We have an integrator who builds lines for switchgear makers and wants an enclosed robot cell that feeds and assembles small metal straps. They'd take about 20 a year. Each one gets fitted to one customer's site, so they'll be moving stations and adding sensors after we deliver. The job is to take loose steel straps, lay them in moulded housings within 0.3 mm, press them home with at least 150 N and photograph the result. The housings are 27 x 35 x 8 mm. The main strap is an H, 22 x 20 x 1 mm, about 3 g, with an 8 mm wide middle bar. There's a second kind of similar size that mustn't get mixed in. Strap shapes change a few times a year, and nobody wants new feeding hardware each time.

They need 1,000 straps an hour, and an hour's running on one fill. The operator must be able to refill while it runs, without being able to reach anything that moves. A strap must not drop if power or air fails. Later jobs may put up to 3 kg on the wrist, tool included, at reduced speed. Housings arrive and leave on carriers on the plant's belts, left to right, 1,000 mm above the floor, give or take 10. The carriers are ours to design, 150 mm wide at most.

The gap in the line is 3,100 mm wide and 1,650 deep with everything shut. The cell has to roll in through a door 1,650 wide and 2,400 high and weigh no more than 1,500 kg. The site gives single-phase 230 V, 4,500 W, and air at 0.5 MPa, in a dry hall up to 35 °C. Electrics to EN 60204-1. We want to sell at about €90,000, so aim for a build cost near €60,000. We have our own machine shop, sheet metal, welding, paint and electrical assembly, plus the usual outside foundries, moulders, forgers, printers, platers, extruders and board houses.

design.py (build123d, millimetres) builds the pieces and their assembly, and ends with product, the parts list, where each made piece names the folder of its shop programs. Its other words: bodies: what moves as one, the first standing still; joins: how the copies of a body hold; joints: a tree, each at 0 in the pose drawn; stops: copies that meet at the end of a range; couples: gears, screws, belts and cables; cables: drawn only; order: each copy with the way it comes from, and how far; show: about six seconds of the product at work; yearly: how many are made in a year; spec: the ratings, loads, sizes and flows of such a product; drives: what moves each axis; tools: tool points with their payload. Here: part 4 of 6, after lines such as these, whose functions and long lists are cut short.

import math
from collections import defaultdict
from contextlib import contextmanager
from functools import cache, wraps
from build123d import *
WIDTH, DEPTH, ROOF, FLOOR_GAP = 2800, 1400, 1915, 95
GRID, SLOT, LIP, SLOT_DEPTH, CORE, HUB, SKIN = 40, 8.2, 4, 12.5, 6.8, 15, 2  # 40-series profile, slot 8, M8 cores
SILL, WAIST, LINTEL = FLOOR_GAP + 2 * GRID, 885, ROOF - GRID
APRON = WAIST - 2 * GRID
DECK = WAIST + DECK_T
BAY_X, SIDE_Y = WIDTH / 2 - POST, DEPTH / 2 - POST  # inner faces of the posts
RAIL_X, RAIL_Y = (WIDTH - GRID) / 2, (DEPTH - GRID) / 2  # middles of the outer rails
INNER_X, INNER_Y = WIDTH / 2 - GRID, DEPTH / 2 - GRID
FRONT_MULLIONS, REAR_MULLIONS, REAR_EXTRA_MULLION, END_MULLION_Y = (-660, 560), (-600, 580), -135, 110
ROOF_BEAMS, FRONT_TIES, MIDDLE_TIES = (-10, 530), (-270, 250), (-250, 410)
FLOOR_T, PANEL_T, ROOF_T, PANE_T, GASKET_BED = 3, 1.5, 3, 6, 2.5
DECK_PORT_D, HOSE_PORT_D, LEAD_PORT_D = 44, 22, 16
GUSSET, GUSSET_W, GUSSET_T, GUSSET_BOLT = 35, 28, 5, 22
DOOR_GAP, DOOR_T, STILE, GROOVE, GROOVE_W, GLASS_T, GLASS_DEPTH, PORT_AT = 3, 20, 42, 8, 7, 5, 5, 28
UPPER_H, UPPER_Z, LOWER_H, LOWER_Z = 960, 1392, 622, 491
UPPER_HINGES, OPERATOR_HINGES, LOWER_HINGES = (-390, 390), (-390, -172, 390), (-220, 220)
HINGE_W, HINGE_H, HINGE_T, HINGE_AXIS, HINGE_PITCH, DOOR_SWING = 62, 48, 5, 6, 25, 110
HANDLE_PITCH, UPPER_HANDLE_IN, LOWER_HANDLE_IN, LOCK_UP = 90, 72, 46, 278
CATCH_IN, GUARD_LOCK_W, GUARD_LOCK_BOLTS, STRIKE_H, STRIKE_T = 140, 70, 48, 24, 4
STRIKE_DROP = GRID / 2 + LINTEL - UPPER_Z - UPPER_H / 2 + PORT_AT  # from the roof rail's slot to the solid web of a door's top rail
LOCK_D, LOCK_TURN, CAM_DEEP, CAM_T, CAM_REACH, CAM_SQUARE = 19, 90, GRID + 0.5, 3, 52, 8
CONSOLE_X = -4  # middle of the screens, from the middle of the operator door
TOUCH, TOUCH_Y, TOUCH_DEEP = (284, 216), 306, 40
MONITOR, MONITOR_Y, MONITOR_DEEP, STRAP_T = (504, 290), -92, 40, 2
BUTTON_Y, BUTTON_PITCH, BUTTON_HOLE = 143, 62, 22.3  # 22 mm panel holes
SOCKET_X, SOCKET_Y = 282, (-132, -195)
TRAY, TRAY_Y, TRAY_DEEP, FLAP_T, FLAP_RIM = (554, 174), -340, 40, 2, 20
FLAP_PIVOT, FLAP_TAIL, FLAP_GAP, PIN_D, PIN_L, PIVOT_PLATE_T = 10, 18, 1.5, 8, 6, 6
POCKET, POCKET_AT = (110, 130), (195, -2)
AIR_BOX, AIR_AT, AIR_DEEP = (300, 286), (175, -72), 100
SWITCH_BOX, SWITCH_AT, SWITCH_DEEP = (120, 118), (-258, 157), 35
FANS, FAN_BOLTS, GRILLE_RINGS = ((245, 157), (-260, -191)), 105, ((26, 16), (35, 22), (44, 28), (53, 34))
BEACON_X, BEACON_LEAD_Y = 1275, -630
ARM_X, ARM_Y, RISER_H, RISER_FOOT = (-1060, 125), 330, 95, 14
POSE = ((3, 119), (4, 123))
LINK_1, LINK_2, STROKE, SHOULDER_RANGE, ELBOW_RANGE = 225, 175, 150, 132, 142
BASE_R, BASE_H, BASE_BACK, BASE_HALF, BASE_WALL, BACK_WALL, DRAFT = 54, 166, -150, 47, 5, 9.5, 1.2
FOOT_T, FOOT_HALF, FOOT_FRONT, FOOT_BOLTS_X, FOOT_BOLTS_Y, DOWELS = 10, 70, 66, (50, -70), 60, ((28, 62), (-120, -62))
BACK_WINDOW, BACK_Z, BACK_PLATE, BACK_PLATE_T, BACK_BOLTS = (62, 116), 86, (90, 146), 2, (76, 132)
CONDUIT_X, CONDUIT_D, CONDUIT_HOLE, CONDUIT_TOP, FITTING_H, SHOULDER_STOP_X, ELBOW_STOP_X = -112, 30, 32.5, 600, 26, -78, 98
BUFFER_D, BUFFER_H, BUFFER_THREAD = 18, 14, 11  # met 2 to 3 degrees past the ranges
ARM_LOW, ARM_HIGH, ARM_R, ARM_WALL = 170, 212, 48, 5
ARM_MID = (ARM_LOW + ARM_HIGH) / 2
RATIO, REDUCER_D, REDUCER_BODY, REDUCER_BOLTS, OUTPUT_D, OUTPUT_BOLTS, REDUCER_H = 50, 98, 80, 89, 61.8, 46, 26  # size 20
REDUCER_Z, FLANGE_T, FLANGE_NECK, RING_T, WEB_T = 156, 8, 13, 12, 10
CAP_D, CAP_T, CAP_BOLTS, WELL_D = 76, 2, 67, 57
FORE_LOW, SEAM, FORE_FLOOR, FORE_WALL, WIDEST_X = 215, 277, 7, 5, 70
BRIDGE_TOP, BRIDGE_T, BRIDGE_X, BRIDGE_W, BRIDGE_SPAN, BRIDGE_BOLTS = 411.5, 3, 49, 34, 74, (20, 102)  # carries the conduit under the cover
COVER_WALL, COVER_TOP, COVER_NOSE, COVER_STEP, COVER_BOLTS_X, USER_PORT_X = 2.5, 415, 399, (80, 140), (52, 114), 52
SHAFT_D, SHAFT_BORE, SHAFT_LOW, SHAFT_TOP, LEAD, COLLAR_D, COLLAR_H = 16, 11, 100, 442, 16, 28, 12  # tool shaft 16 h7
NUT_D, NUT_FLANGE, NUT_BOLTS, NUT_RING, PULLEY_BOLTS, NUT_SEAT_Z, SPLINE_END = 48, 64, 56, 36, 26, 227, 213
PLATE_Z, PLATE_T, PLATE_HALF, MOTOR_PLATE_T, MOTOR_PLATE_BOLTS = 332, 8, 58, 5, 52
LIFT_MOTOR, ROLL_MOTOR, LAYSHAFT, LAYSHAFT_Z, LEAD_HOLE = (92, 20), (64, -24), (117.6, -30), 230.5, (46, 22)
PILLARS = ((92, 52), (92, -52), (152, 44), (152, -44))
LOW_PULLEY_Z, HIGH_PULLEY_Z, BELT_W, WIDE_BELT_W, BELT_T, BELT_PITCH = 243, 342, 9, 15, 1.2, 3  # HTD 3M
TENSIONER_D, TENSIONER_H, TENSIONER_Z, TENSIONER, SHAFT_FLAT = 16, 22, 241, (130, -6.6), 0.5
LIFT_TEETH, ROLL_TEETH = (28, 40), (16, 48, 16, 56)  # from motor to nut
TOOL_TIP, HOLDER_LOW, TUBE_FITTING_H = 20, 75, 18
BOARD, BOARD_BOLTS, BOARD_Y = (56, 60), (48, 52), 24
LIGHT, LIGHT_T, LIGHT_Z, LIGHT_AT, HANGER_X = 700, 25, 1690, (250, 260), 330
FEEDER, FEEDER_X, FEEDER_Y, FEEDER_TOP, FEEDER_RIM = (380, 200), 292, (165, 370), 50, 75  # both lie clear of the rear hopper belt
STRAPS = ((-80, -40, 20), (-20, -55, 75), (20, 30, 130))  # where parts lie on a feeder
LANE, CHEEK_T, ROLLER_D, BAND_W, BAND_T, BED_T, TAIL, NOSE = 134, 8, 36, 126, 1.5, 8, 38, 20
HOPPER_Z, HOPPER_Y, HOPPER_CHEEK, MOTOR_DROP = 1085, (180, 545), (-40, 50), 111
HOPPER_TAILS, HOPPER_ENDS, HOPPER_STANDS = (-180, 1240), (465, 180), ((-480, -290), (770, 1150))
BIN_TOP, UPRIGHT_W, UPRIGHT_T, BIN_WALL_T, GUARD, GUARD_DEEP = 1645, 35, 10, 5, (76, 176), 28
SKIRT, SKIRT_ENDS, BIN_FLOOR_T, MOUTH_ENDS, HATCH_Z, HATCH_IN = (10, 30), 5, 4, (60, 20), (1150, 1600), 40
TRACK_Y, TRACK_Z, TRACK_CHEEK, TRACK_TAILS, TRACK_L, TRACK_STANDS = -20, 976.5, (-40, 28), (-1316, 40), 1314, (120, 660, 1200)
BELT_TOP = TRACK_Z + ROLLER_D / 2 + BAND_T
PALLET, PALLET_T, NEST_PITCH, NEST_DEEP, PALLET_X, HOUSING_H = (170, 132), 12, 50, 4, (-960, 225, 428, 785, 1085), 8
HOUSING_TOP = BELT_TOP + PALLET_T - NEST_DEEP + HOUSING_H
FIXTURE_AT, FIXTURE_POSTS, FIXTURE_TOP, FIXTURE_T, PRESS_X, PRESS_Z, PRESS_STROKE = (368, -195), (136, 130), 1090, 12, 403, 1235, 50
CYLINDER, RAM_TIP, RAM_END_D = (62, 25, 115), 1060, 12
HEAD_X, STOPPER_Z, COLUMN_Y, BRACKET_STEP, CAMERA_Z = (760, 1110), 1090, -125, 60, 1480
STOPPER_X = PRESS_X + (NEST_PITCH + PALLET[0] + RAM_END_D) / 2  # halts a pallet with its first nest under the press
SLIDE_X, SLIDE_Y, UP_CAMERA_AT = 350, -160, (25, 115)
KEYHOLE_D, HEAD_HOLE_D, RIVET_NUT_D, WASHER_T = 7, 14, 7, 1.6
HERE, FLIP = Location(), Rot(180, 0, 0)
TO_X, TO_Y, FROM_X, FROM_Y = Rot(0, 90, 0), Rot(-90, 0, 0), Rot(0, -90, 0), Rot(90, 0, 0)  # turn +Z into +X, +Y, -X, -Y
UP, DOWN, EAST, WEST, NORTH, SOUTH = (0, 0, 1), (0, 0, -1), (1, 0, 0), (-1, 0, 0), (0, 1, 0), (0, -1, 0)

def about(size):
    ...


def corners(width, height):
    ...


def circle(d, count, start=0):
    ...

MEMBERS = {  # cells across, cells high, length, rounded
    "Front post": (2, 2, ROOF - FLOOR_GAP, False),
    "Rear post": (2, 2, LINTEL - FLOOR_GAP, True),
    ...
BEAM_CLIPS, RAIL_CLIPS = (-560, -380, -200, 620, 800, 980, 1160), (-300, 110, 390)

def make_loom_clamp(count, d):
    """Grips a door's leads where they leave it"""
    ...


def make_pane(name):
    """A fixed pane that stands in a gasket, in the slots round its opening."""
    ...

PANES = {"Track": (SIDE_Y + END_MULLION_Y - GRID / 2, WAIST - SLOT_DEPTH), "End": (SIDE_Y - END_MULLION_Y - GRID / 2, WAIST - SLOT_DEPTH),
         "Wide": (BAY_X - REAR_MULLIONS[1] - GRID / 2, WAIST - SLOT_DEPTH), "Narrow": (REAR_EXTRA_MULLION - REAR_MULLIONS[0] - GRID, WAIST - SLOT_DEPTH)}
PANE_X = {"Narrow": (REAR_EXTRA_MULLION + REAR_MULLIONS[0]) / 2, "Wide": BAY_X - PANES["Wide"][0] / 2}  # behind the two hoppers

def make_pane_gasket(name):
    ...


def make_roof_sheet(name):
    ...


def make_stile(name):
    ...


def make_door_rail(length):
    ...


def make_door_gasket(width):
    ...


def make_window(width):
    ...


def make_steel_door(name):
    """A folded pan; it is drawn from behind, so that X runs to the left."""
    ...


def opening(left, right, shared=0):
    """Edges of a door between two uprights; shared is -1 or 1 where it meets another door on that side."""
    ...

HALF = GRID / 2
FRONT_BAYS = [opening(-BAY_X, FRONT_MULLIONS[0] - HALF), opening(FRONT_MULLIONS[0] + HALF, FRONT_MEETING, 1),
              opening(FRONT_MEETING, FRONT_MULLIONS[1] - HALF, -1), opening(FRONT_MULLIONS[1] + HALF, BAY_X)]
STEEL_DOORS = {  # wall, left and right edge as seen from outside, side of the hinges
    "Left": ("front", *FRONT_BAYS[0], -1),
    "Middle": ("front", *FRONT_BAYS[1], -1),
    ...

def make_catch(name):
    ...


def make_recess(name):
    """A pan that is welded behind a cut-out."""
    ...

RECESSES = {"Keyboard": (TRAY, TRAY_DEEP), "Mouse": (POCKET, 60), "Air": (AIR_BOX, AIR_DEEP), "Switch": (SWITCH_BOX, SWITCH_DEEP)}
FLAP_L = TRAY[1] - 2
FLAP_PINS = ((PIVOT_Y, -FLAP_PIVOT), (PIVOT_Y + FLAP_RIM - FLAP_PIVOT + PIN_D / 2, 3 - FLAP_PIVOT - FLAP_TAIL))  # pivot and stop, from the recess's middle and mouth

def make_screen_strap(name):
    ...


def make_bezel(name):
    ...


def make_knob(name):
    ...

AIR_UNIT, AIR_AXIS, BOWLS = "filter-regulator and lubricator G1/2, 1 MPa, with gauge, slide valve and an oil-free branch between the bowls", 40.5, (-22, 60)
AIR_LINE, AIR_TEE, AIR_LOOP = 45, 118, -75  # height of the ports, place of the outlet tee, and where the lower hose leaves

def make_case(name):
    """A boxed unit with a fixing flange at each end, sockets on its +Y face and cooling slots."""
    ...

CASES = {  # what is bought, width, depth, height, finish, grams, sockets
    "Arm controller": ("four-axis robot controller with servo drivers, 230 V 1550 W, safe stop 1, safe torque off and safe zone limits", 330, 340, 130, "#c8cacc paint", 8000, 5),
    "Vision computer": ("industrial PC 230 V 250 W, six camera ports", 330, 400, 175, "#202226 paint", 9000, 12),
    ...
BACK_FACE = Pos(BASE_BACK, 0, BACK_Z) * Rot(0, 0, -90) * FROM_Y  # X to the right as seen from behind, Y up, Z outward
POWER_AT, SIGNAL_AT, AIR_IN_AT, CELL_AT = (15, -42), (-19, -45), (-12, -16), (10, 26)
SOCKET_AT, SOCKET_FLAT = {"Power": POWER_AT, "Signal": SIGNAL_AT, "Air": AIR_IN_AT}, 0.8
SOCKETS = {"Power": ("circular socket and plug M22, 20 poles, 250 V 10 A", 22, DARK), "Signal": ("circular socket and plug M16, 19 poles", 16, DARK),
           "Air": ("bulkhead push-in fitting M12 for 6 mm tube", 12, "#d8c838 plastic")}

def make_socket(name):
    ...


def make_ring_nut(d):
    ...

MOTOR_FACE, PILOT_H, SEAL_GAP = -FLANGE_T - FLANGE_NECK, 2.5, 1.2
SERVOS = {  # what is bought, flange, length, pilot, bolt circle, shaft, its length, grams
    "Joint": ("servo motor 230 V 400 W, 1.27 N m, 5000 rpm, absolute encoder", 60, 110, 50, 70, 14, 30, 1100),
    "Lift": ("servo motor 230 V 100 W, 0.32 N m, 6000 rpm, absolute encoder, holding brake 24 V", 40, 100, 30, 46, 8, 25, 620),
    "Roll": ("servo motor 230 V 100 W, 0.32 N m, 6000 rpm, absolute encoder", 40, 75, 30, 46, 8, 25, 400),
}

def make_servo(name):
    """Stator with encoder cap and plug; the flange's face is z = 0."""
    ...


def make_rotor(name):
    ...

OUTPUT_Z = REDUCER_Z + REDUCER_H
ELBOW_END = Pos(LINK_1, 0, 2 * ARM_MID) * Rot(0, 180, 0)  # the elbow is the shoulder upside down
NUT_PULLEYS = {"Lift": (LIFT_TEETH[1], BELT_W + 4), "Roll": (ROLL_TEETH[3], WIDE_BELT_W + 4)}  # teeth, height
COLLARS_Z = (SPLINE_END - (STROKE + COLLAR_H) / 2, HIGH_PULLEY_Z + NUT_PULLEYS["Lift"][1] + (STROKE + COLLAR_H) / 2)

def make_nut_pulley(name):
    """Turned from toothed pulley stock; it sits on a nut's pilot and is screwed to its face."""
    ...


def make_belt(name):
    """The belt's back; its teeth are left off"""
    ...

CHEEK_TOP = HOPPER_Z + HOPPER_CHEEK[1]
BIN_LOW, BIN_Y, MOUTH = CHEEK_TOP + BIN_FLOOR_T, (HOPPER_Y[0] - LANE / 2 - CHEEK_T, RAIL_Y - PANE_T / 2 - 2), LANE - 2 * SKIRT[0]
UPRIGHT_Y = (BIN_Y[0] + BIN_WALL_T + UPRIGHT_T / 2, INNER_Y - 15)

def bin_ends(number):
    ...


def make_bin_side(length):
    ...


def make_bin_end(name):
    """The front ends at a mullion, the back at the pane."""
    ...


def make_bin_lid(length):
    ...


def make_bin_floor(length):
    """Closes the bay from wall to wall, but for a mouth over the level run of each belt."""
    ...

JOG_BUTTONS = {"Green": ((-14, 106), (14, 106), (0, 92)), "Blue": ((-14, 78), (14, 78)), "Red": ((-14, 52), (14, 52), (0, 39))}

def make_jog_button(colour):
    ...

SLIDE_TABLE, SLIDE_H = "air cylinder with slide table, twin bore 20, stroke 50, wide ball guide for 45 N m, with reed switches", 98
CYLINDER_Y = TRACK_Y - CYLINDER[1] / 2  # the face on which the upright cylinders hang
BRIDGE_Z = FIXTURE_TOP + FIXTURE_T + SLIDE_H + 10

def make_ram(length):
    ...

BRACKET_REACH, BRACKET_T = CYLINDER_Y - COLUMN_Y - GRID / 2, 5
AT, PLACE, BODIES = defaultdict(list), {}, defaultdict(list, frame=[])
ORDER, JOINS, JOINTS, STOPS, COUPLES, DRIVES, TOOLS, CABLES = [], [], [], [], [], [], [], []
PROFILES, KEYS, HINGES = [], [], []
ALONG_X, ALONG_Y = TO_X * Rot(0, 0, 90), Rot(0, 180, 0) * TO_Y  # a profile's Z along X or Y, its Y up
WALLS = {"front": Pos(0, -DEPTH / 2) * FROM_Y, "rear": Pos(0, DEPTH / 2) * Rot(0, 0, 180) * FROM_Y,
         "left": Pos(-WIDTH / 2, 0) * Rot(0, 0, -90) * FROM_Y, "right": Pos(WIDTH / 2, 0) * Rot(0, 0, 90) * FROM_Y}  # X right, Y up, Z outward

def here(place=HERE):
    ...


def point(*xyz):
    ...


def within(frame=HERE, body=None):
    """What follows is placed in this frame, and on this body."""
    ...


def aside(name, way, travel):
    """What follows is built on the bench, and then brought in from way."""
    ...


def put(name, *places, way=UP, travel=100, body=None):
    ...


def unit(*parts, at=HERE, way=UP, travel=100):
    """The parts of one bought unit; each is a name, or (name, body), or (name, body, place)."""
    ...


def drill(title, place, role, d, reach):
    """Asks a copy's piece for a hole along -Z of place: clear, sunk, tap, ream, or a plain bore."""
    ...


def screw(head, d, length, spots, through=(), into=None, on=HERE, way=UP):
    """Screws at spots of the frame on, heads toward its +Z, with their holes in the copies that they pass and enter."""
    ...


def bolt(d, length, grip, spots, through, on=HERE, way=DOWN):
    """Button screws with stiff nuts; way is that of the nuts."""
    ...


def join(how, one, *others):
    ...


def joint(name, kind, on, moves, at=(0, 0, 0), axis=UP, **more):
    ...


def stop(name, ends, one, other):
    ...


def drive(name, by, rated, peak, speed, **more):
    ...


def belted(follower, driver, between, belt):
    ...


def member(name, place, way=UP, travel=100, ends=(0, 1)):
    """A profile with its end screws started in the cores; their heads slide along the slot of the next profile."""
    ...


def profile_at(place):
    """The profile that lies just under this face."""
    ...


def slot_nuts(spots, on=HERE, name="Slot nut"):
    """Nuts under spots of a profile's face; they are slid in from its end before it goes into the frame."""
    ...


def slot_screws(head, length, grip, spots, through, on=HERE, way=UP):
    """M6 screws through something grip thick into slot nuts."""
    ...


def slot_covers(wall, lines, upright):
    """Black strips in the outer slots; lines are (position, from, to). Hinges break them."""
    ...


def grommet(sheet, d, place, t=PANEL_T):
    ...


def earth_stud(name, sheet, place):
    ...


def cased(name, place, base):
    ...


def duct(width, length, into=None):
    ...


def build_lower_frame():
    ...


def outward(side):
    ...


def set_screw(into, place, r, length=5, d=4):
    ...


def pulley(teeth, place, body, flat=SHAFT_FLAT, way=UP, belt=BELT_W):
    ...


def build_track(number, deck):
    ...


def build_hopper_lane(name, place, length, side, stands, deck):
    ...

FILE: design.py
def build_hopper(number, deck):
    """Two belts under one loading bay."""
    tail, (start, end) = HOPPER_TAILS[number], bin_ends(number)
    lanes = [build_hopper_lane(f"hopper {number + 1} {name}", Pos(tail, y, HOPPER_Z) * Rot(0, 0, 180), tail - ARM_X[number] - nose, side, [tail - x for x in HOPPER_STANDS[number]], deck)
             for name, y, nose, side in zip(("front", "rear"), HOPPER_Y, HOPPER_ENDS, (1, -1))]
    length = end - start
    xs = (UPRIGHT_W / 2, length - UPRIGHT_W / 2)
    with within(Pos(start, 0)):
        with aside("loading bay", UP, 60):
            floor, uprights = put(make_bin_floor.kind(length), Pos(0, 0, CHEEK_TOP)), {}
            for x, turn in zip(xs, (180, 0)):
                for y in UPRIGHT_Y:
                    uprights[x, y] = put("Bin upright", Pos(x, y, BIN_LOW) * Rot(0, 0, turn), travel=20)
                    screw("Sunk", 4, 16, [(u, 0) for u in about(20)], floor, uprights[x, y], Pos(x, y, CHEEK_TOP) * FLIP)
            for y in HOPPER_Y:
                for place in (Pos(MOUTH_ENDS[0], y, BIN_LOW), Pos(length - MOUTH_ENDS[1], y, BIN_LOW) * Rot(0, 0, 180)):
                    screw("Button", 4, 8, [(-9, v) for v in about(70)], put("Lane brush", place, travel=40), floor, place * Pos(0, 0, 3))
        for y, skirts, side in zip(HOPPER_Y, lanes, (-1, 1)):
            for skirt, s in zip(skirts, (side, -side)):
                screw("Button", 4, 12, [(x, y + s * (LANE - SKIRT[0]) / 2) for x in (110, length - 110)], floor, skirt, Pos(0, 0, BIN_LOW))
        with within(Pos(0, BIN_Y[0] + BIN_WALL_T) * FROM_Y):
            spots = [(x, z) for x in xs for z in (1200, 1600)]
            screw("Button", 4, 12, spots, put(make_bin_side.kind(length), travel=20), [uprights[x, UPRIGHT_Y[0]] for x, _ in spots], Pos(0, 0, BIN_WALL_T))
        for name, x, at, out in (("front", xs[0], -BIN_WALL_T, -1), ("back", xs[1], length, 1)):
            with within(Pos(at, 0) * Rot(0, 0, 90) * FROM_Y):
                wall, spots = put(make_bin_end.kind(name), way=NORTH, travel=BIN_TOP - BIN_LOW), [(y, z) for y in UPRIGHT_Y for z in (1230, 1570)]
                screw("Button", 4, 16, [(y, out * z) for y, z in spots], wall, [uprights[x, y] for y, _ in spots], Pos(0, 0, BIN_WALL_T) if out > 0 else FLIP)
        screw("Button", 4, 16, list(uprights), put(make_bin_lid.kind(length), Pos(0, 0, BIN_TOP), travel=20), list(uprights.values()), Pos(0, 0, BIN_TOP + BIN_WALL_T))


# ---------------------------------------------------------------- press, stopper and tool heads
def build_cylinder(name, x, z, ram, on, carrier, length):
    """An upright twin-rod cylinder with its ram, screwed to carrier."""
    with within(Pos(x, CYLINDER_Y, z), on):
        with aside(name, NORTH, 30):
            barrel, rods = unit("Cylinder", ("Cylinder rods", name))
            seat = Pos(0, CYLINDER[1] / 2, -13)
            pin = put(make_ram.kind(ram), seat, way=DOWN, travel=15, body=name)
            drill(pin, seat * Pos(0, 8, -7) * TO_Y, "bore", 4, 16)  # for a tommy bar
            drill(rods, seat * FLIP, "tap", 8, 10)
        screw("Cap", 4, length, [(0, -25), (0, -95)], barrel, carrier, Pos(0, CYLINDER[1]) * TO_Y)
        joint(name, "slide", on, name, at=(0, CYLINDER[1] / 2, 0), axis=DOWN, range=[0, PRESS_STROKE])
    stop(name, (0, PRESS_STROKE), rods, barrel)
    drive(name, (barrel, rods), 200, 280, 250)


def build_column(name, x, deck):
    with within(Pos(x, COLUMN_Y, DECK)):
        with aside("column", UP, 60):
            plate = put("Column foot")
            column = member(name, Pos(0, 0, FIXTURE_T), travel=20, ends=())
            screw("Sunk", 8, 30, [(0, 0)], plate, column, FLIP)
        screw("Cap", 6, 25, [(u, -50) for u in about(28)], plate, deck, Pos(0, 0, FIXTURE_T))


def head_bracket(x, z, side):
    with within(Pos(x, COLUMN_Y + HALF, z) * TO_Y * Rot(0, 0, -90 * side)):
        bracket = put("Head bracket", travel=20)
        slot_screws("Button", 16, BRACKET_T, [(u, 0) for u in about(70)], bracket)
    return bracket


def build_fixture(deck):
    with within(Pos(*FIXTURE_AT, DECK)):
        spots = corners(*FIXTURE_POSTS)
        with aside("fixture stand", UP, 60):
            base = put("Fixture base")
            posts = put("Fixture post", *[Pos(*spot, FIXTURE_T) for spot in spots], travel=20)
            screw("Sunk", 6, 25, [(x, -y) for x, y in spots], base, posts, FLIP)
        screw("Cap", 6, 25, [(x, 0) for x in about(FIXTURE_POSTS[0] + 50)], base, deck, Pos(0, 0, FIXTURE_T))
    with within(Pos(*FIXTURE_AT, FIXTURE_TOP)):
        top = put("Fixture top", travel=30)
        screw("Sunk", 6, 25, spots, top, posts, Pos(0, 0, FIXTURE_T))
        with within(Pos(-110, -FIXTURE_POSTS[1] / 2 - 20, FIXTURE_T / 2) * FROM_Y):
            screw("Cap", 4, 30, [(x, 0) for x in about(18)], put("Pressure switch", travel=20), top, Pos(0, 0, 22))
    with within(Pos(SLIDE_X, SLIDE_Y, FIXTURE_TOP + FIXTURE_T)):
        body, table = unit("Slide body", ("Slide table", "press slide"), travel=30)
        screw("Cap", 5, 20, corners(156, 80), body, top, Pos(0, 0, 10))
        joint("press slide", "slide", "frame", "press slide", at=(0, 0, SLIDE_H), axis=EAST, range=[0, NEST_PITCH])
    stop("press slide", (0, NEST_PITCH), table, body)
    drive("press slide", (body, table), 310, 440, 250)
    with within(Pos(PRESS_X, CYLINDER_Y, BRIDGE_Z), "press slide"):
        with aside("press bridge", UP, 30):
            bridge = put("Press bridge")
            upright = put("Press upright", Pos(0, 0, FIXTURE_T), travel=20)
            screw("Sunk", 5, 25, [(x, 7.5) for x in about(36)], bridge, upright, FLIP)
        screw("Cap", 5, 20, corners(36, 36), bridge, table, Pos(0, SLIDE_Y - CYLINDER_Y, FIXTURE_T))
    ram = PRESS_Z - 13 - RAM_TIP
    build_cylinder("press", PRESS_X, PRESS_Z, ram, "press slide", upright, 35)
    build_column("Stopper column", STOPPER_X + BRACKET_STEP, deck)
    build_cylinder("stopper", STOPPER_X, STOPPER_Z, 28, "frame", head_bracket(STOPPER_X + BRACKET_STEP, STOPPER_Z + CYLINDER[2] / 2, -1), 30)
    for number, x in enumerate(HEAD_X):
        build_column("Head column", x + BRACKET_STEP, deck)
        build_cylinder(f"head {number + 1}", x, PRESS_Z, ram, "frame", head_bracket(x + BRACKET_STEP, PRESS_Z + CYLINDER[2] / 2, -1), 30)
        bracket = head_bracket(x + BRACKET_STEP, CAMERA_Z + 22, 1)
        with within(Pos(x + 2 * BRACKET_STEP, CYLINDER_Y, CAMERA_Z) * Rot(0, 0, 180) * FROM_Y):
            screw("Button", 3, 10, [(0, -12), (0, -32)], bracket, put("Camera", travel=20), Pos(0, 0, -BRACKET_T) * FLIP)


# ---------------------------------------------------------------- arm
def build_joint_drive(name, housing, on, moves, fixed, output, output_place):
    """Motor, flange, seal and reducer, built aside and bolted into housing. Z runs from the motor to the output."""
    rotor_body, turned = f"{name} rotor", Rot(0, 0, 180)
    with within(body=fixed):
        with aside("joint drive", UP, 160):
            flange = put("Motor flange")
            put("Motor seal", Pos(0, 0, MOTOR_FACE + PILOT_H + SEAL_GAP / 2), way=DOWN, travel=10)
            stator, rotor = unit(make_servo.kind("Joint"), (make_rotor.kind("Joint"), rotor_body), at=Pos(0, 0, MOTOR_FACE) * turned, way=DOWN, travel=40)
            screw("Cap", 4, 16, circle(SERVOS["Joint"][4], 4, 45), stator, flange, Pos(0, 0, MOTOR_FACE - 6) * FLIP)
            with within(turned, rotor_body):
                wave = put("Wave generator", travel=20)
                screw("Cap", 4, 12, [(0, 0)], into=rotor, on=Pos(0, 0, 12))
            put("Reducer seal", Pos(0, 0, 0.4), travel=20)
            spline, flexspline = unit("Circular spline", ("Flexspline", output, output_place), travel=30)
        screw("Cap", 4, 25, circle(REDUCER_BOLTS, 8, 22.5), (spline, flange), housing, Pos(0, 0, 6))
    return stator, rotor, wave, flexspline


def close_hub(link, flexspline):
    """The screws through the inner arm's web into the reducer's output, and the cap over them."""
    screw("Cap", 5, 20, circle(OUTPUT_BOLTS, 6), link, flexspline, Pos(0, 0, OUTPUT_Z + WEB_T))
    cap = put("Hub cap", Pos(0, 0, ARM_HIGH - CAP_T), travel=20)
    screw("Button", 3, 8, circle(CAP_BOLTS, 3), cap, link, Pos(0, 0, ARM_HIGH))


def buffer(place, into):
    with within(place):
        put("Stop buffer", travel=15)
        screw("Cap", 8, BUFFER_H + BUFFER_THREAD, [(0, 0)], into=into, on=Pos(0, 0, BUFFER_H))


def threaded_through(name, d, t):
    """A socket or fitting that a ring nut clamps in a wall t thick."""
    put(name, travel=20)
    put(make_ring_nut.kind(d), Pos(0, 0, -t), way=DOWN, travel=12)


def build_connector_plate(base):
    with within(BACK_FACE):
        with aside("connector plate", UP, 40):
            plate = put("Connector plate")
            inside, spots = Pos(0, BOARD_Y, BACK_PLATE_T) * FLIP, corners(*BOARD_BOLTS)
            posts = put("Clinch standoff", *[inside * Pos(*spot) for spot in spots], travel=10)
            join("press", plate, *posts)
            for spot in spots:
                drill(plate, Pos(0, BOARD_Y, BACK_PLATE_T) * Pos(*spot), "bore", 4.2, BACK_PLATE_T)
            cells_ = put("Battery box", Pos(*CELL_AT, BACK_PLATE_T), travel=20)
            screw("Button", 3, 8, [(CELL_AT[0], -CELL_AT[1] + y) for y in about(48)], plate, cells_, FLIP)
            for name, at in SOCKET_AT.items():
                with within(Pos(*at, BACK_PLATE_T)):
                    threaded_through(make_socket.kind(name), SOCKETS[name][1], BACK_PLATE_T)
            put("Encoder board", inside * Pos(0, 0, 8), way=DOWN, travel=20)
            screw("Button", 3, 6, spots, on=inside * Pos(0, 0, 9.6))
        screw("Button", 4, 10, corners(*BACK_BOLTS), plate, base, Pos(0, 0, BACK_PLATE_T))


def build_small_motor(name, at, turn, teeth, rotor_body, plate):
    """A 100 W motor on its sliding plate, shaft up under the drive plate."""
    with within(Pos(*at, PLATE_Z - MOTOR_PLATE_T)):
        with aside("motor and plate", DOWN, 40):
            carrier = put("Motor plate")
            motor = unit(make_servo.kind(name), (make_rotor.kind(name), rotor_body), at=Rot(0, 0, turn), way=DOWN, travel=30)
            screw("Cap", 4, 8, circle(SERVOS[name][4], 2, -45), motor[0], carrier, Pos(0, 0, -4) * FLIP)
            wheel = pulley(teeth, Pos(0, 0, HIGH_PULLEY_Z + 1 - PLATE_Z + MOTOR_PLATE_T) * Rot(0, 0, turn), rotor_body)
        screw("Button", 4, 12, [(x, 0) for x in about(MOTOR_PLATE_BOLTS)], into=carrier, on=Pos(0, 0, MOTOR_PLATE_T + PLATE_T))
    return motor, wheel


def timing_belt(name, start, end, z):
    turn = math.degrees(math.atan2(end[1] - start[1], end[0] - start[0]))
    return put(make_belt.kind(name), Pos(*start, z + 2.5) * Rot(0, 0, turn), way="wound")


def nut_pulley(name, z, nut, body):
    with within(Pos(LINK_2, 0, z), body):
        wheel = put(make_nut_pulley.kind(name), travel=20)
        high = NUT_PULLEYS[name][1]
        screw("Sunk", 3, 5 * math.ceil(high / 5 + 1), circle(PULLEY_BOLTS, 4, 45), wheel, nut, Pos(0, 0, high))
    return wheel


def build_lift_and_roll(n, forearm):
    """All that the forearm's cover hides, and the tool."""
    fore, roll, lift, lay, nut = (f"{name} {n}" for name in ("forearm", "roll", "lift", "layshaft", "screw nut"))
    shaft_axis = (LINK_2, 0)
    ring, spline = unit("Nut bearing", ("Spline nut", roll), at=Pos(*shaft_axis, NUT_SEAT_Z), travel=70)
    screw("Cap", 4, 16, circle(NUT_BOLTS, 4, 45), ring, forearm, Pos(*shaft_axis, NUT_SEAT_Z + 6))
    roll_wheel = nut_pulley("Roll", LOW_PULLEY_Z, spline, roll)
    with aside("layshaft", UP, 50):  # pressed into the forearm over a slotted 1 mm shim between the pulley's hub and the outer ring
        layshaft = put("Layshaft", Pos(*LAYSHAFT), body=lay)
        small = pulley(ROLL_TEETH[2], Pos(*LAYSHAFT, LOW_PULLEY_Z + 1.5), lay, way=DOWN, belt=WIDE_BELT_W)
        low = unit("Layshaft bearing outer", ("Layshaft bearing inner", lay), at=Pos(*LAYSHAFT, LAYSHAFT_Z), way=DOWN, travel=10)
        high = unit("Layshaft bearing outer", ("Layshaft bearing inner", lay), at=Pos(*LAYSHAFT, PLATE_Z), travel=35)
    second = timing_belt("Second roll", LAYSHAFT, shaft_axis, LOW_PULLEY_Z)
    with within(Pos(*TENSIONER, TENSIONER_Z)):
        put("Belt tensioner", travel=40)
        screw("Cap", 4, 30, [(0, 0)], into=forearm, on=Pos(0, 0, TENSIONER_H))
    put("Pillar", *[Pos(*at, SEAM) for at in PILLARS], travel=20)
    with aside("drive plate", UP, 130):
        plate = put("Drive plate", Pos(0, 0, PLATE_Z))
        drill(plate, Pos(*TENSIONER, PLATE_Z + PLATE_T), "bore", KEYHOLE_D, PLATE_T)  # for the key that sets the tensioner
        ring, screw_nut = unit("Nut bearing", ("Screw nut", nut), at=Pos(*shaft_axis, PLATE_Z) * FLIP, way=DOWN, travel=20)
        screw("Cap", 4, 12, circle(NUT_BOLTS, 4, 45), ring, plate, Pos(*shaft_axis, PLATE_Z - 6) * FLIP)
        lift_wheel = nut_pulley("Lift", HIGH_PULLEY_Z, screw_nut, nut)
        lift_motor, lift_pinion = build_small_motor("Lift", LIFT_MOTOR, 180, LIFT_TEETH[0], f"{lift} rotor", plate)
        roll_motor, roll_pinion = build_small_motor("Roll", ROLL_MOTOR, 90, ROLL_TEETH[0], f"{roll} rotor", plate)
    screw("Cap", 5, 80, PILLARS, plate, forearm, Pos(0, 0, PLATE_Z + PLATE_T))
    large = pulley(ROLL_TEETH[1], Pos(*LAYSHAFT, HIGH_PULLEY_Z + 12) * FLIP, lay, way=DOWN)
    first, third = timing_belt("First roll", ROLL_MOTOR, LAYSHAFT, HIGH_PULLEY_Z - 0.5), timing_belt("Lift", LIFT_MOTOR, shaft_axis, HIGH_PULLEY_Z)
    join("press", forearm, low[0])
    for _, inner in (low, high):
        join("press", layshaft, inner)
    with within(Pos(*shaft_axis), lift):
        shaft = put("Tool shaft", travel=280)
        collars = []
        for z, way in zip(COLLARS_Z, (DOWN, UP)):
            collars.append(put("Stop collar", Pos(0, 0, z - COLLAR_H / 2), way=way, travel=45))
            set_screw(collars[-1], Pos(0, 0, z), SHAFT_D / 2 + 5, 6, 5)
        with aside("tool", DOWN, 25):
            holder = put("Nozzle holder")
            put("Tube fitting", Pos(0, 0, SHAFT_LOW), travel=30)
            drill(holder, Pos(0, 0, SHAFT_LOW), "tap", 5, 5)
        set_screw(holder, Pos(0, 0, SHAFT_LOW + 10), 17, 10, 5)
        nozzle = put("Nozzle", Pos(0, 0, HOLDER_LOW), way=DOWN, travel=12)
        drill(holder, Pos(0, 0, HOLDER_LOW) * FLIP, "tap", 5, 7)
        TOOLS.append({"on": nozzle, "at": point(0, 0, TOOL_TIP), "payload_kg": 3})  # the arm's rating; this cup lifts 50 g with a margin of three
    joint(roll, "hinge", fore, roll, at=(*shaft_axis, NUT_SEAT_Z), range=[-360, 360])
    joint(lift, "slide", roll, lift, at=(*shaft_axis, NUT_SEAT_Z), range=list(about(STROKE)))
    for body, at in ((nut, shaft_axis), (lay, LAYSHAFT), (f"{lift} rotor", LIFT_MOTOR), (f"{roll} rotor", ROLL_MOTOR)):
        joint(body, "hinge", fore, body, at=(*at, PLATE_Z))
    stop(lift, [STROKE / 2], collars[0], spline)
    stop(lift, [-STROKE / 2], collars[1], lift_wheel)
    COUPLES.append({"follows": nut, "drive": lift, "ratio": -360 / LEAD, "between": [screw_nut, shaft], "unit": True})
    belted(f"{lift} rotor", nut, [lift_pinion, lift_wheel], third)
    belted(lay, roll, [small, roll_wheel], second)
    belted(f"{roll} rotor", lay, [roll_pinion, large], first)
    drive(lift, lift_motor, 150, 450, 1100, brake=True, **{"with": roll})
    drive(roll, roll_motor, 3, 8, 2000)
    return plate


def arm_frames(number):
    base = Pos(ARM_X[number], ARM_Y, DECK + RISER_H) * Rot(0, 0, -90)
    inner = base * Rot(0, 0, POSE[number][0])
    return base, inner, inner * Pos(LINK_1, 0) * Rot(0, 0, POSE[number][1])


def build_arm(number, deck):
    n, (shoulder, elbow) = number + 1, POSE[number]
    inner, fore = f"inner arm {n}", f"forearm {n}"
    at_inner, at_fore = Rot(0, 0, shoulder), Rot(0, 0, shoulder) * Pos(LINK_1, 0) * Rot(0, 0, elbow)
    with within(arm_frames(number)[0]):
        riser = put("Riser", Pos(0, 0, -RISER_H))
        screw("Cap", 8, 30, [(x, y) for x in (45, -135) for y in about(178)], riser, deck, Pos(0, 0, RISER_FOOT - RISER_H))
        join("press", riser, *put("Dowel", *[Pos(*at, -9) for at in DOWELS], travel=15))
        with aside("arm", UP, 200):
            base = put("Arm base")
            with within(Pos(CONDUIT_X, 0, BASE_H)):
                threaded_through("Conduit fitting", 32, BASE_WALL + 1)
            with within(Pos(0, 0, REDUCER_Z)):
                first = build_joint_drive(f"shoulder {n}", base, "frame", inner, "frame", inner, at_inner)
            build_connector_plate(base)
            buffer(Pos(SHOULDER_STOP_X, 0, BASE_H), base)
            with within(at_inner, inner):
                link = put("Inner arm", travel=30)
                close_hub(link, first[3])
            with within(at_fore, fore), aside("forearm", UP, 130):
                forearm = put("Forearm")
                with within(Pos(0, 0, 2 * ARM_MID - REDUCER_Z) * FLIP):
                    second = build_joint_drive(f"elbow {n}", forearm, inner, fore, fore, inner, Rot(0, 0, elbow))
                buffer(Pos(ELBOW_STOP_X, 0, FORE_LOW) * FLIP, forearm)
                plate = build_lift_and_roll(n, forearm)
                with aside("conduit bridge", UP, 80), within(Pos(0, 0, BRIDGE_TOP)):
                    bridge = put("Conduit bridge", Pos(0, 0, -BRIDGE_T) * FLIP)
                    threaded_through("Conduit fitting", 32, BRIDGE_T)
                    with within(Pos(USER_PORT_X, 0)):
                        threaded_through("User port", 16, BRIDGE_T)
                screw("Button", 4, 10, corners(*BRIDGE_BOLTS), bridge, plate, Pos(BRIDGE_X, 0, PLATE_Z + PLATE_T + BRIDGE_T))
                cover = put("Forearm cover", travel=180)
                for side in (-1, 1):
                    screw("Button", 3, 10, [(x, -side * (PLATE_Z + PLATE_T / 2)) for x in COVER_BOLTS_X], cover, plate, Pos(0, side * (PLATE_HALF + 3)) * outward(side))
            with within(at_inner * ELBOW_END, inner):
                close_hub(link, second[3])
        screw("Cap", 8, 25, [(x, y) for x in FOOT_BOLTS_X for y in about(2 * FOOT_BOLTS_Y)], base, riser, Pos(0, 0, FOOT_T))
        for at in DOWELS:
            drill(riser, Pos(*at), "ream", 6, 9)
        drill(base, Pos(*DOWELS[0]) * FLIP, "ream", 6, FOOT_T)
        # The ranges are the arm's own. The controller's safe zone limits stop it 50 mm short of the panes, doors and hopper walls.
        for name, on, moves, place, pose, limit, parts, carrier, ratio in ((f"shoulder {n}", "frame", inner, HERE, shoulder, SHOULDER_RANGE, first, "frame", -RATIO),
                                                                           (f"elbow {n}", inner, fore, at_fore, elbow, ELBOW_RANGE, second, fore, RATIO)):
            with within(place):
                joint(name, "hinge", on, moves, at=(0, 0, ARM_MID), range=[-limit - pose, limit - pose])
                joint(f"{name} rotor", "hinge", carrier, f"{name} rotor", at=(0, 0, ARM_MID))
            COUPLES.append({"follows": f"{name} rotor", "drive": name, "ratio": ratio, "between": list(parts[2:]), "unit": True})
            drive(name, parts[:2], 33, 73, 600)


# ---------------------------------------------------------------- the stations on the deck
def on_deck(parts, at, spots, deck, grip, turn=0):
    with within(Pos(*at, DECK) * Rot(0, 0, turn)):
        names = unit(*parts)
        screw("Button", 5, 12 if grip < 5 else 25, spots, names[0], deck, Pos(0, 0, grip))
    return names


LIGHT_CONTROLLER_AT, JOG_BOX_AT, TANK_AT, MANIFOLD_AT = (-1215, -345), (-135, -330), (-290, -330), (400, -470)


def build_stations(deck):
    belts = [build_track(number, deck) for number in range(2)]
    with within(Pos(-INNER_X, END_MULLION_Y, 1440) * Rot(0, 0, 90) * FROM_Y):
        duct(40, 840)
    with within(Pos(BAY_X, SIDE_Y + HALF, 1400) * Rot(0, 0, -90) * FROM_Y):
        duct(40, 920)
    for x in PALLET_X:
        pallet = put("Pallet", Pos(x, TRACK_Y, BELT_TOP), travel=30)
        join("rests", pallet, belts[x > 0])
        for housing in put("Housing", *[Pos(x + u, TRACK_Y, HOUSING_TOP - HOUSING_H) for u in about(NEST_PITCH)], travel=15):
            join("rests", housing, pallet)
    for number, x in enumerate(ARM_X):
        for y in FEEDER_Y:
            feeder, plate, _ = unit("Feeder", "Feeder plate", "Feeder rim", at=Pos(x + FEEDER_X, y, DECK))
            screw("Cap", 6, 30, [(-60, -60), (60, 60)], deck, feeder, Pos(x + FEEDER_X, y, WAIST) * FLIP, [(0, 0, 150), (0, -700, 0)])
            for u, v, turn in STRAPS:
                join("rests", put("Strap", Pos(x + FEEDER_X + u, y + v, DECK + FEEDER_TOP) * Rot(0, 0, turn), travel=45), plate)
        on_deck(["Upward camera"], (x + UP_CAMERA_AT[0], UP_CAMERA_AT[1]), [(u, 0) for u in about(92)], deck, 4)
        build_hopper(number, deck)
        build_arm(number, deck)
    build_fixture(deck)
    cased("Light controller", Pos(*LIGHT_CONTROLLER_AT, DECK), deck)
    buttons = [(make_jog_button.kind(colour), None, Pos(u, 0, z) * FROM_Y) for colour, spots in JOG_BUTTONS.items() for u, z in spots]
    on_deck(["Jog box", *buttons], JOG_BOX_AT, [(u, 25) for u in about(82)], deck, 3)
    on_deck(["Vacuum tank"], TANK_AT, [(0, v) for v in about(58)], deck, 3)
    on_deck(["Valve manifold"], MANIFOLD_AT, [(u, 0) for u in about(134)], deck, 14)
    with within(Pos(-BAY_X - HALF, SIDE_Y, 1400) * FROM_Y * Rot(0, 0, -90)):
        slot_screws("Button", 12, 3, [(u, 0) for u in about(CASES["Junction box"][1] + 20)], put(make_case.kind("Junction box"), travel=30))


# ---------------------------------------------------------------- panes, roof and lights
def glaze(name, place):
    with aside("pane", UP, ROOF - WAIST + 30):
        put(make_pane.kind(name), place)
        put(make_pane_gasket.kind(name), place, way="wound")
        if name in PANE_X:  # a stop button above the hatch, clear of the bay's lid
            with within(WALLS["rear"]):
                panel_device("Stop", (-sum(bin_ends(list(PANE_X).index(name))) / 2, BIN_TOP + 45, RAIL_Y + PANE_T / 2 - DEPTH / 2), f"{name} pane-1", PANE_T)

def build_roof(posts, tops):
    z = LINTEL + HALF
    for x in about(2 * RAIL_X):
        for name, y in (("Track", END_MULLION_Y - HALF - PANES["Track"][0] / 2), ("End", SIDE_Y - PANES["End"][0] / 2)):
            glaze(name, Pos(x, y) * Rot(0, 0, 90) * FROM_Y)
    for name, x in PANE_X.items():
        glaze(name, Pos(x, RAIL_Y) * FROM_Y)
    with aside("roof frame", UP, 300):
        left = member("Left roof rail", Pos(-RAIL_X, -SIDE_Y, z) * ALONG_Y, ends=(0,))
        beams = [member("Roof beam", Pos(-INNER_X, y, z) * ALONG_X, way=NORTH, travel=DEPTH / 2 - y) for y in ROOF_BEAMS]
        for name, xs, y in (("Middle tie", MIDDLE_TIES, ROOF_BEAMS[0] + HALF), ("Front tie", FRONT_TIES, -INNER_Y)):
            for x in xs:
                member(name, Pos(x, y, z) * ALONG_Y, way=EAST, travel=WIDTH / 2 + 50 - x, ends=(0,))
                for side, turn in ((1, -90), (-1, 180)):  # no key reaches an end screw at its rear end
                    with within(Pos(x + side * GRID, y + MEMBERS[name][2], z) * Rot(0, 0, turn)):
                        bracket = put("Corner bracket", way=DOWN, travel=50)
                        for face, down in ((Pos(GUSSET_BOLT, 0) * TO_Y, (0, 100, 0)), (Pos(0, GUSSET_BOLT) * TO_X, (100, 0, 0))):
                            slot_screws("Button", 16, GUSSET_T, [(0, 0)], bracket, face, [(0, 0, 45), down])
        front = member("Front roof rail", Pos(-BAY_X, -RAIL_Y, z) * ALONG_X, way=EAST, travel=WIDTH)
        lights = [(x + LIGHT_AT[0], LIGHT_AT[1]) for x in ARM_X]
        spots = [(u, y - LIGHT_AT[1]) for u in about(2 * HANGER_X) for y in ROOF_BEAMS]
        hangers = [[member("Light hanger", Pos(x + u, y + v, LIGHT_Z + LIGHT_T), way=EAST, travel=WIDTH / 2 - x - u, ends=(1,)) for u, v in spots] for x, y in lights]
        right = member("Right roof rail", Pos(RAIL_X, INNER_Y, z) * FROM_Y, way=NORTH, travel=DEPTH, ends=(1,))
        for at, four in zip(lights, hangers):
            with within(Pos(*at, LIGHT_Z)):
                with aside("light", DOWN, 150):
                    light = unit("Light frame", "Diffuser")[0]
                    with within(Pos(0, -21.5, LIGHT_T)):
                        angle = put("Camera angle", travel=20)
                        screw("Button", 4, 10, [(x, -22) for x in about(24)], angle, light, Pos(0, 0, 3))
                        with within(Pos(0, 7, 55) * Rot(0, 0, 180) * FROM_Y):
                            screw("Button", 3, 8, [(0, -12), (0, -32)], angle, put("Camera", travel=20), Pos(0, 0, -3) * FLIP)
                screw("Button", 8, 45, [(u, -v) for u, v in spots], light, four, FLIP)
    for profile, spots, along in ((beams[1], [(x, ROOF_BEAMS[1] + HALF) for x in BEAM_CLIPS], EAST), (right, [(INNER_X, y) for y in RAIL_CLIPS], NORTH)):
        for spot in spots:
            with within(Location(Plane((*spot, z), x_dir=DOWN, z_dir=along))):
                join("snap", put("Loom clip", way=NORTH, travel=15), profile)
    rear = member("Rear roof rail", Pos(-INNER_X, RAIL_Y, z) * ALONG_X, travel=60, ends=())
    screw("Button", 8, 60, [(x, -RAIL_Y) for x in FRONT_MULLIONS], front, tops[:2], Pos(0, 0, ROOF))
    rear_posts = posts[1], posts[3]
    for rail, spots, into in ((rear, [(x, RAIL_Y) for x in (*sorted((*REAR_MULLIONS, REAR_EXTRA_MULLION)), *about(2 * BAY_X + GRID))], [*tops[2:5], *rear_posts]),
                              (left, [(-RAIL_X, y) for y in (END_MULLION_Y, SIDE_Y + HALF)], [tops[5], rear_posts[0]]),
                              (right, [(RAIL_X, y) for y in (END_MULLION_Y, SIDE_Y + HALF)], [tops[6], rear_posts[1]])):
        screw("Cap", 8, 45, spots, rail, into, Pos(0, 0, z + HUB / 2))
        for spot in spots:
            drill(rail, Pos(*spot, ROOF), "bore", HEAD_HOLE_D, HALF - HUB / 2 - 2)
    for side, post in zip((-1, 1), rear_posts):
        corner = put("Ball corner", Pos(side * RAIL_X, RAIL_Y, LINTEL) * Rot(0, 0, 90 * (side < 0)), travel=60)
        screw("Cap", 8, 45, [(side * RAIL_X, RAIL_Y)], corner, post, Pos(0, 0, z + HUB / 2))
    with within(Pos(0, 0, ROOF)):
        for name, x in zip(("Left", "Right"), about(INNER_X + 9)):
            with within(Pos(x, 0)):
                slot_screws("Button", 12, ROOF_T, [(u, y) for u in about(1100) for y in ROOF_BEAMS], put(make_roof_sheet.kind(name), travel=20))
        with within(Pos(BEACON_X, -RAIL_Y)):
            slot_screws("Button", 16, 5, [(u, 0) for u in about(68)], unit("Beacon", "Beacon lens", travel=20)[0])
    for head in KEYS:  # a hole for the key behind each end screw
        host, name, _ = profile_at(head * FLIP)
        upright = abs(Plane(PLACE[host]).y_dir.dot(Plane(head).z_dir)) > 0.5
        through = GRID * MEMBERS[name][upright]
        start = through - LIP - (0 if MEMBERS[name][3] else SLOT_DEPTH - 4)
        drill(host, head * Pos(0, 0, start), "bore", KEYHOLE_D, start + LIP - SLOT_DEPTH)


# ---------------------------------------------------------------- doors
@contextmanager
def hung(name, wall, left, right, side, upper, heights):
    """A door is built inside this; it then gets its hinges, goes into its opening and meets its catch."""
    width, (middle, high) = right - left, (UPPER_Z, UPPER_H) if upper else (LOWER_Z, LOWER_H)
    with within(WALLS[wall] * Pos((left + right) / 2, middle)):
        slot_y, catch_x = (LINTEL if upper else APRON) + HALF - middle, -side * (width / 2 - CATCH_IN)
        with within(Pos(catch_x, slot_y, -GRID) * Rot(0, 180, 0)):
            through_opening = lambda back: [(0, 0, back), (0, -100, 0), (0, 0, -250)]
            catch = put(make_catch.kind("Guard" if upper else "Cabinet"), way=through_opening(6))
            screw("Button", 6, 30, [(x, 0) for x in (about(GUARD_LOCK_BOLTS) if upper else [0])], catch, profile_at(here())[0], Pos(0, 0, 5), through_opening(52 if upper else 33))
        parts, leaves = dict(width=width), []
        hinges = [Pos(side * (width / 2 + DOOR_GAP), y) * Rot(0, 0, 90 + 90 * side) for y in heights]
        spots = lambda x: [(x, y) for y in about(HINGE_PITCH)]
        with aside(name, UP, 200), within(body=name):
            yield parts
            shut = parts["leaf"]
            if upper:
                with within(Pos(catch_x, slot_y - STRIKE_DROP, -DOOR_T)):
                    shut = put("Strike", way=DOWN, travel=10)
                    screw("Sunk", 4, 10, [(x, 0) for x in about(GUARD_LOCK_BOLTS)], shut, parts["top"], Pos(0, 0, -STRIKE_T) * FLIP)
            for place in hinges:
                with within(place):
                    leaves.append(unit(("Hinge leaf", "frame"), "Hinge wing", travel=20))
                    if upper:
                        screw("Sunk", 5, 16, spots(HALF), leaves[-1][1], parts["leaf"], Pos(0, 0, HINGE_T))
                    else:
                        backing = put("Hinge backing", Pos(HALF, 0, -PANEL_T), way=DOWN, travel=25)
                        screw("Sunk", 5, 12, spots(HALF), (leaves[-1][1], parts["leaf"]), backing, Pos(0, 0, HINGE_T))
        for place, (leaf, wing), y in zip(hinges, leaves, heights):
            with within(place):
                screw("Sunk", 5, 16, spots(-HALF), leaf, slot_nuts([(-HALF, 0)], name="Twin slot nut")[0], Pos(0, 0, HINGE_T))
            HINGES.append((wall, (left + right) / 2 + side * (width / 2 + DOOR_GAP + HALF), middle + y))
        with within(hinges[0]):
            joint(name, "hinge", "frame", name, at=(0, 0, HINGE_AXIS), axis=SOUTH, range=[0, DOOR_SWING])
        stop(name, [0], shut, catch)
        stop(name, [DOOR_SWING], parts["leaf"], leaves[0][0])


def handle(sheet, x, z, t):
    with within(Pos(x, 0, z)):
        posts = unit("Handle posts", "Handle bar", travel=20)[0]
        screw("Button", 5, 16 if t > 2 else 12, [(0, y) for y in about(HANDLE_PITCH)], sheet, posts, Pos(0, 0, -t) * FLIP)


def door_frame(parts, side, hinge_stile="Hinge"):
    """Rails and stiles round the sheet that is already there."""
    width = parts["width"]
    put(make_door_gasket.kind(width), Pos(0, 0, -GLASS_DEPTH - GLASS_T / 2), way="wound")
    with within(Rot(0, 0, 90 + 90 * side)):
        rails = [put(make_door_rail.kind(width - 2 * STILE), Rot(0, 0, turn) * Pos(-UPPER_H / 2, STILE - width / 2) * TO_Y, way=way, travel=20) for turn, way in ((90, SOUTH), (270, NORTH))]
        for name, turn, way in ((hinge_stile, 0, WEST), ("Closing", 180, EAST)):
            stile = put(make_stile.kind(name), Rot(0, 0, turn) * Pos(-width / 2, -UPPER_H / 2) * TO_Y, way=way, travel=20)
            screw("Sunk", 5, 60, [(0, y) for y in about(UPPER_H - 2 * PORT_AT)], stile, rails[::1 if turn == 0 else -1], Rot(0, 0, turn) * Pos(-width / 2, 0, -DOOR_T / 2) * FROM_X)
            parts.setdefault("leaf", stile)
    parts["top"] = rails[side < 0]


def glazed_door(name, wall, left, right, side):
    with hung(name, wall, left, right, side, True, UPPER_HINGES) as parts:
        window = put(make_window.kind(parts["width"]), Pos(0, 0, -GLASS_DEPTH) * Rot(0, 0, 90 + 90 * side))
        door_frame(parts, side)
        handle(window, -side * (parts["width"] / 2 - UPPER_HANDLE_IN), -GLASS_DEPTH, GLASS_T)
        if name == "rear window 2":
            with within(Pos(228, 368, -GLASS_DEPTH)):
                bolt(3, 10, GLASS_T + 1, corners(132, 64), (put("Rating plate", travel=10), window), Pos(0, 0, 1))


def recess(name, at, sheet):
    """Welds a pan behind a sheet whose face is z = 0; gives the pan and the frame of its floor."""
    floor = Pos(*at, -PANEL_T - RECESSES[name][1])
    pan = put(make_recess.kind(name), floor * Pos(0, 0, -PANEL_T), way=DOWN, travel=20)
    join("weld", pan, sheet)
    return pan, floor


def panel_device(name, at, sheet, t=PANEL_T):
    with within(Pos(*at)):
        unit(make_bezel.kind(name), make_knob.kind(name), *["Halt knob"] * (name == "Start"), travel=25)
        put("Contact block", Pos(0, 0, -t), way=DOWN, travel=20)
        drill(sheet, HERE, "bore", BUTTON_HOLE, t)


def build_flap(pan, plates, floor, door):
    """The keyboard's flap turns on two shoulder screws; two more stop its tail when it is level."""
    mouth, gap = floor * Pos(0, 0, TRAY_DEEP), PIN_L - PANEL_T
    pivot_y = FLAP_TAIL + 2 * FLAP_T - FLAP_L / 2
    pins = [(side, mouth * Pos(side * TRAY[0] / 2, y, z) * (FROM_X if side > 0 else TO_X)) for y, z in FLAP_PINS for side in (-1, 1)]
    for side, place in pins:
        drill(pan, place, "bore", PIN_D + 0.2, PANEL_T)
        drill(plates[side > 0], place, "tap", 6, PANEL_T + PIVOT_PLATE_T)
    spots = [(x, 66) for x in about(528)]
    catches = put("Flap catch", *[floor * Pos(*spot) for spot in spots], travel=45)
    screw("Button", 4, 8, [(x, -y) for x, y in spots], pan, catches, floor * Pos(0, 0, -PANEL_T) * FLIP)
    laid = mouth * Pos(0, *FLAP_PINS[0]) * FROM_Y * Rot(0, 180, 0) * Pos(0, -pivot_y, -FLAP_PIVOT)
    flap = put("Flap", laid, travel=40, body="flap")
    screws = [put("Shoulder screw", place * Pos(0, 0, gap), way=[(-16 * side, 0, 0), (0, 40, 0), (0, 0, 200)]) for side, place in pins]
    for side, place in pins[:2]:
        drill(flap, place * Pos(0, 0, FLAP_GAP + FLAP_T), "bore", PIN_D + 0.2, FLAP_T)
    with within(laid * Pos(0, FLAP_L / 2 - 9), "flap"):
        screw("Button", 4, 8, [(0, 0)], flap, put("Flap knob", FLIP, way=DOWN, travel=15), Pos(0, 0, FLAP_T))
    with within(laid * Pos(0, pivot_y + 70, FLAP_T), "flap"):
        join("glue", flap, put("Keyboard", Pos(55, 0), travel=30))  # double-sided tape
        join("rests", put("Mouse", Pos(-POCKET_AT[0], 0), travel=30), flap)
    with within(mouth):
        joint("flap", "hinge", door, "flap", at=(0, *FLAP_PINS[0]), axis=WEST, range=[0, 90], holds_by="hand")  # its weight keeps it open, and two magnets keep it shut
    stop("flap", [0], flap, screws[2])
    stop("flap", [90], flap, catches[0])


CONSOLE_CLAMP, CABINET_CLAMP, CONSOLE_STUD = (288, -80), (-300, 0), (160, MONITOR_Y + 45, -MONITOR_DEEP - STRAP_T)


def operator_door():
    name = "operator door"
    with hung(name, "front", *FRONT_BAYS[3], 1, True, [-y for y in OPERATOR_HINGES]) as parts:
        with within(Pos(0, 0, -GLASS_DEPTH)):
            panel = put("Operator panel", Rot(0, 180, 0))
            pan, floor = recess("Keyboard", (CONSOLE_X, TRAY_Y), panel)
            with within(floor):
                pocket, bottom = recess("Mouse", POCKET_AT, pan)
                sides = [Pos(x - PIVOT_PLATE_T / 2, 0, TRAY_DEEP) * TO_X for x in about(TRAY[0] + 2 * PANEL_T + PIVOT_PLATE_T)]
                plates = [put("Pivot plate", place, way=DOWN, travel=40) for place in sides]
                join("weld", pan, *plates)
            screens = (("Touchscreen", "Touch glass", TOUCH_Y, TOUCH_DEEP, 75), ("Monitor", "Monitor glass", MONITOR_Y, MONITOR_DEEP, 100))
            straps = [put(make_screen_strap.kind(case), Pos(CONSOLE_X, y, -deep) * Rot(0, 0, 90), way=DOWN, travel=20) for case, _, y, deep, _ in screens]
            join("weld", panel, *straps)
            earth_stud(name, straps[1], Pos(*CONSOLE_STUD) * FLIP)
            grommet(pocket, LEAD_PORT_D, floor * bottom * Pos(0, -40, -PANEL_T) * FLIP)
        door_frame(parts, 1, "Operator")
        with within(Pos(0, 0, -GLASS_DEPTH)):
            for (case, glass, y, deep, vesa), strap in zip(screens, straps):
                screen = unit(case, glass, at=Pos(CONSOLE_X, y), travel=50)[0]
                screw("Button", 4, 10, corners(vesa, vesa), strap, screen, Pos(CONSOLE_X, y, -deep - STRAP_T) * FLIP)
            for k, device in enumerate(("Alarm", "Reset", "Stop", "Start")):
                panel_device(device, (CONSOLE_X + (k - 1.5) * BUTTON_PITCH, BUTTON_Y), panel)
            for device, y in zip(("USB", "Computer"), SOCKET_Y):
                panel_device(device, (SOCKET_X, y), panel)
            handle(panel, UPPER_HANDLE_IN - parts["width"] / 2, 0, PANEL_T)
            join("glue", panel, put(make_loom_clamp.kind(3, 6), Pos(*CONSOLE_CLAMP, -PANEL_T) * FLIP, way=DOWN, travel=20))
            build_flap(pan, plates, floor, name)


def cam_lock(door, sheet, side):
    """Drawn open, as the door is hung; the key turns the cam up behind the waist rail."""
    name = f"{door} lock"
    barrel, plug = unit("Lock", ("Lock plug", name, Rot(0, 0, LOCK_TURN * (side < 0))), travel=50)
    drill(sheet, HERE, "bore", LOCK_D + 0.3, PANEL_T)
    put(make_ring_nut.kind(LOCK_D), Pos(0, 0, -PANEL_T), way=DOWN, travel=48)
    with within(body=name):
        put("Lock cam", Rot(0, 0, -side * LOCK_TURN), way=DOWN, travel=10)
        with within(Pos(0, 0, -CAM_DEEP - CAM_T) * FLIP):
            put("Wide washer", travel=10)
            screw("Button", 4, 10, [(0, 0)], into=plug, on=Pos(0, 0, WASHER_T))
    joint(name, "hinge", door, name, axis=(0, 0, side), range=[0, LOCK_TURN], holds_by=[plug, barrel])
    stop(name, (0, LOCK_TURN), plug, barrel)


def steel_door(name, kind, wall, left, right, side):
    with hung(name, wall, left, right, side, False, LOWER_HINGES) as parts:
        door = parts["leaf"] = put(make_steel_door.kind(kind), Rot(0, 0, 180 * (side != STEEL_DOORS[kind][3])) * Rot(0, 180, 0))
        free = -side * (parts["width"] / 2 - LOWER_HANDLE_IN)
        if kind == "Air":
            pan, floor = recess("Air", AIR_AT, door)
            with within(floor):
                for y in (AIR_LINE, AIR_LOOP):
                    grommet(pan, HOSE_PORT_D, Pos(-AIR_BOX[0] / 2 - PANEL_T, y, AIR_AXIS) * FROM_X)
                grommet(pan, HOSE_PORT_D, Pos(AIR_TEE, AIR_BOX[1] / 2 + PANEL_T, AIR_AXIS) * TO_Y)
                body = unit("Air unit", *[(part, None, Pos(x, 0, AIR_AXIS)) for part in ("Air bowl", "Bowl latch") for x in BOWLS], ("Gauge dial", None, Pos(14, 28, 84)), "Slide valve", travel=120)[0]
                screw("Button", 5, 10, [(x, -45) for x in about(40)], pan, body, Pos(0, 0, -PANEL_T) * FLIP)
        if kind == "Cabinet":
            pan, floor = recess("Switch", SWITCH_AT, door)
            with within(floor):
                earth_stud(name, pan, Pos(-40, 0, -PANEL_T) * FLIP * Rot(0, 0, 90))
                panel_device("Isolator", (0, 0), pan)
                join("glue", pan, *put("Cable clamp", *[Pos(0, y, -PANEL_T) * FLIP for y in about(84)], way=DOWN, travel=20))
            join("glue", door, put(make_loom_clamp.kind(2, 4), Pos(*CABINET_CLAMP, -PANEL_T) * FLIP, way=DOWN, travel=20))
            for at in FANS:
                screw("Button", 4, 12, corners(FAN_BOLTS, FAN_BOLTS), door, put("Fan", Pos(*at, -PANEL_T), way=DOWN, travel=30), Pos(*at))
        if wall == "rear":
            with within(Pos(free, LOCK_UP)):
                cam_lock(name, door, side)
        handle(door, free, 0, PANEL_T)


def build_doors():
    for k, side in enumerate((-1, -1, 1)):
        glazed_door(f"front window {k + 1}", "front", *FRONT_BAYS[k], side)
    glazed_door("rear window 1", "rear", *opening(HALF - REAR_MULLIONS[1], -REAR_EXTRA_MULLION - HALF), 1)
    glazed_door("rear window 2", "rear", *STEEL_DOORS["Rear end"][1:])
    operator_door()
    for kind, facts in STEEL_DOORS.items():
        steel_door(f"{kind.lower()} door", kind, *facts)
    steel_door("second middle door", "Middle", "front", *FRONT_BAYS[2], 1)
    levels = (FLOOR_GAP + HALF, SILL - HALF, APRON + HALF, WAIST - HALF)
    slot_covers("front", [(z, -BAY_X, BAY_X) for z in (*levels, LINTEL + HALF)], False)
    slot_covers("rear", [(z, -BAY_X, BAY_X) for z in levels], False)
    slot_covers("front", [(x, FLOOR_GAP, ROOF) for x in (*about(2 * RAIL_X), *about(2 * BAY_X + GRID))] + [(x, *zs) for x in FRONT_MULLIONS for zs in ((SILL, APRON), (WAIST, LINTEL))], True)
    slot_covers("rear", [(x, FLOOR_GAP, LINTEL) for x in about(2 * BAY_X + GRID)] + [(-x, SILL, APRON) for x in REAR_MULLIONS]
                + [(-x, WAIST, LINTEL) for x in (*REAR_MULLIONS, REAR_EXTRA_MULLION)], True)
    for wall, front in (("left", 1), ("right", -1)):
        slot_covers(wall, [(z, -SIDE_Y, SIDE_Y) for z in levels], False)
        slot_covers(wall, [(front * y, FLOOR_GAP, ROOF) for y in (RAIL_Y, SIDE_Y + HALF)] + [(-front * (SIDE_Y + HALF), FLOOR_GAP, LINTEL), (-front * END_MULLION_Y, WAIST, LINTEL)], True)


THE_DECK, THE_POSTS, THE_MULLIONS = build_lower_frame()
build_stations(THE_DECK)
build_roof(THE_POSTS, THE_MULLIONS)
build_doors()
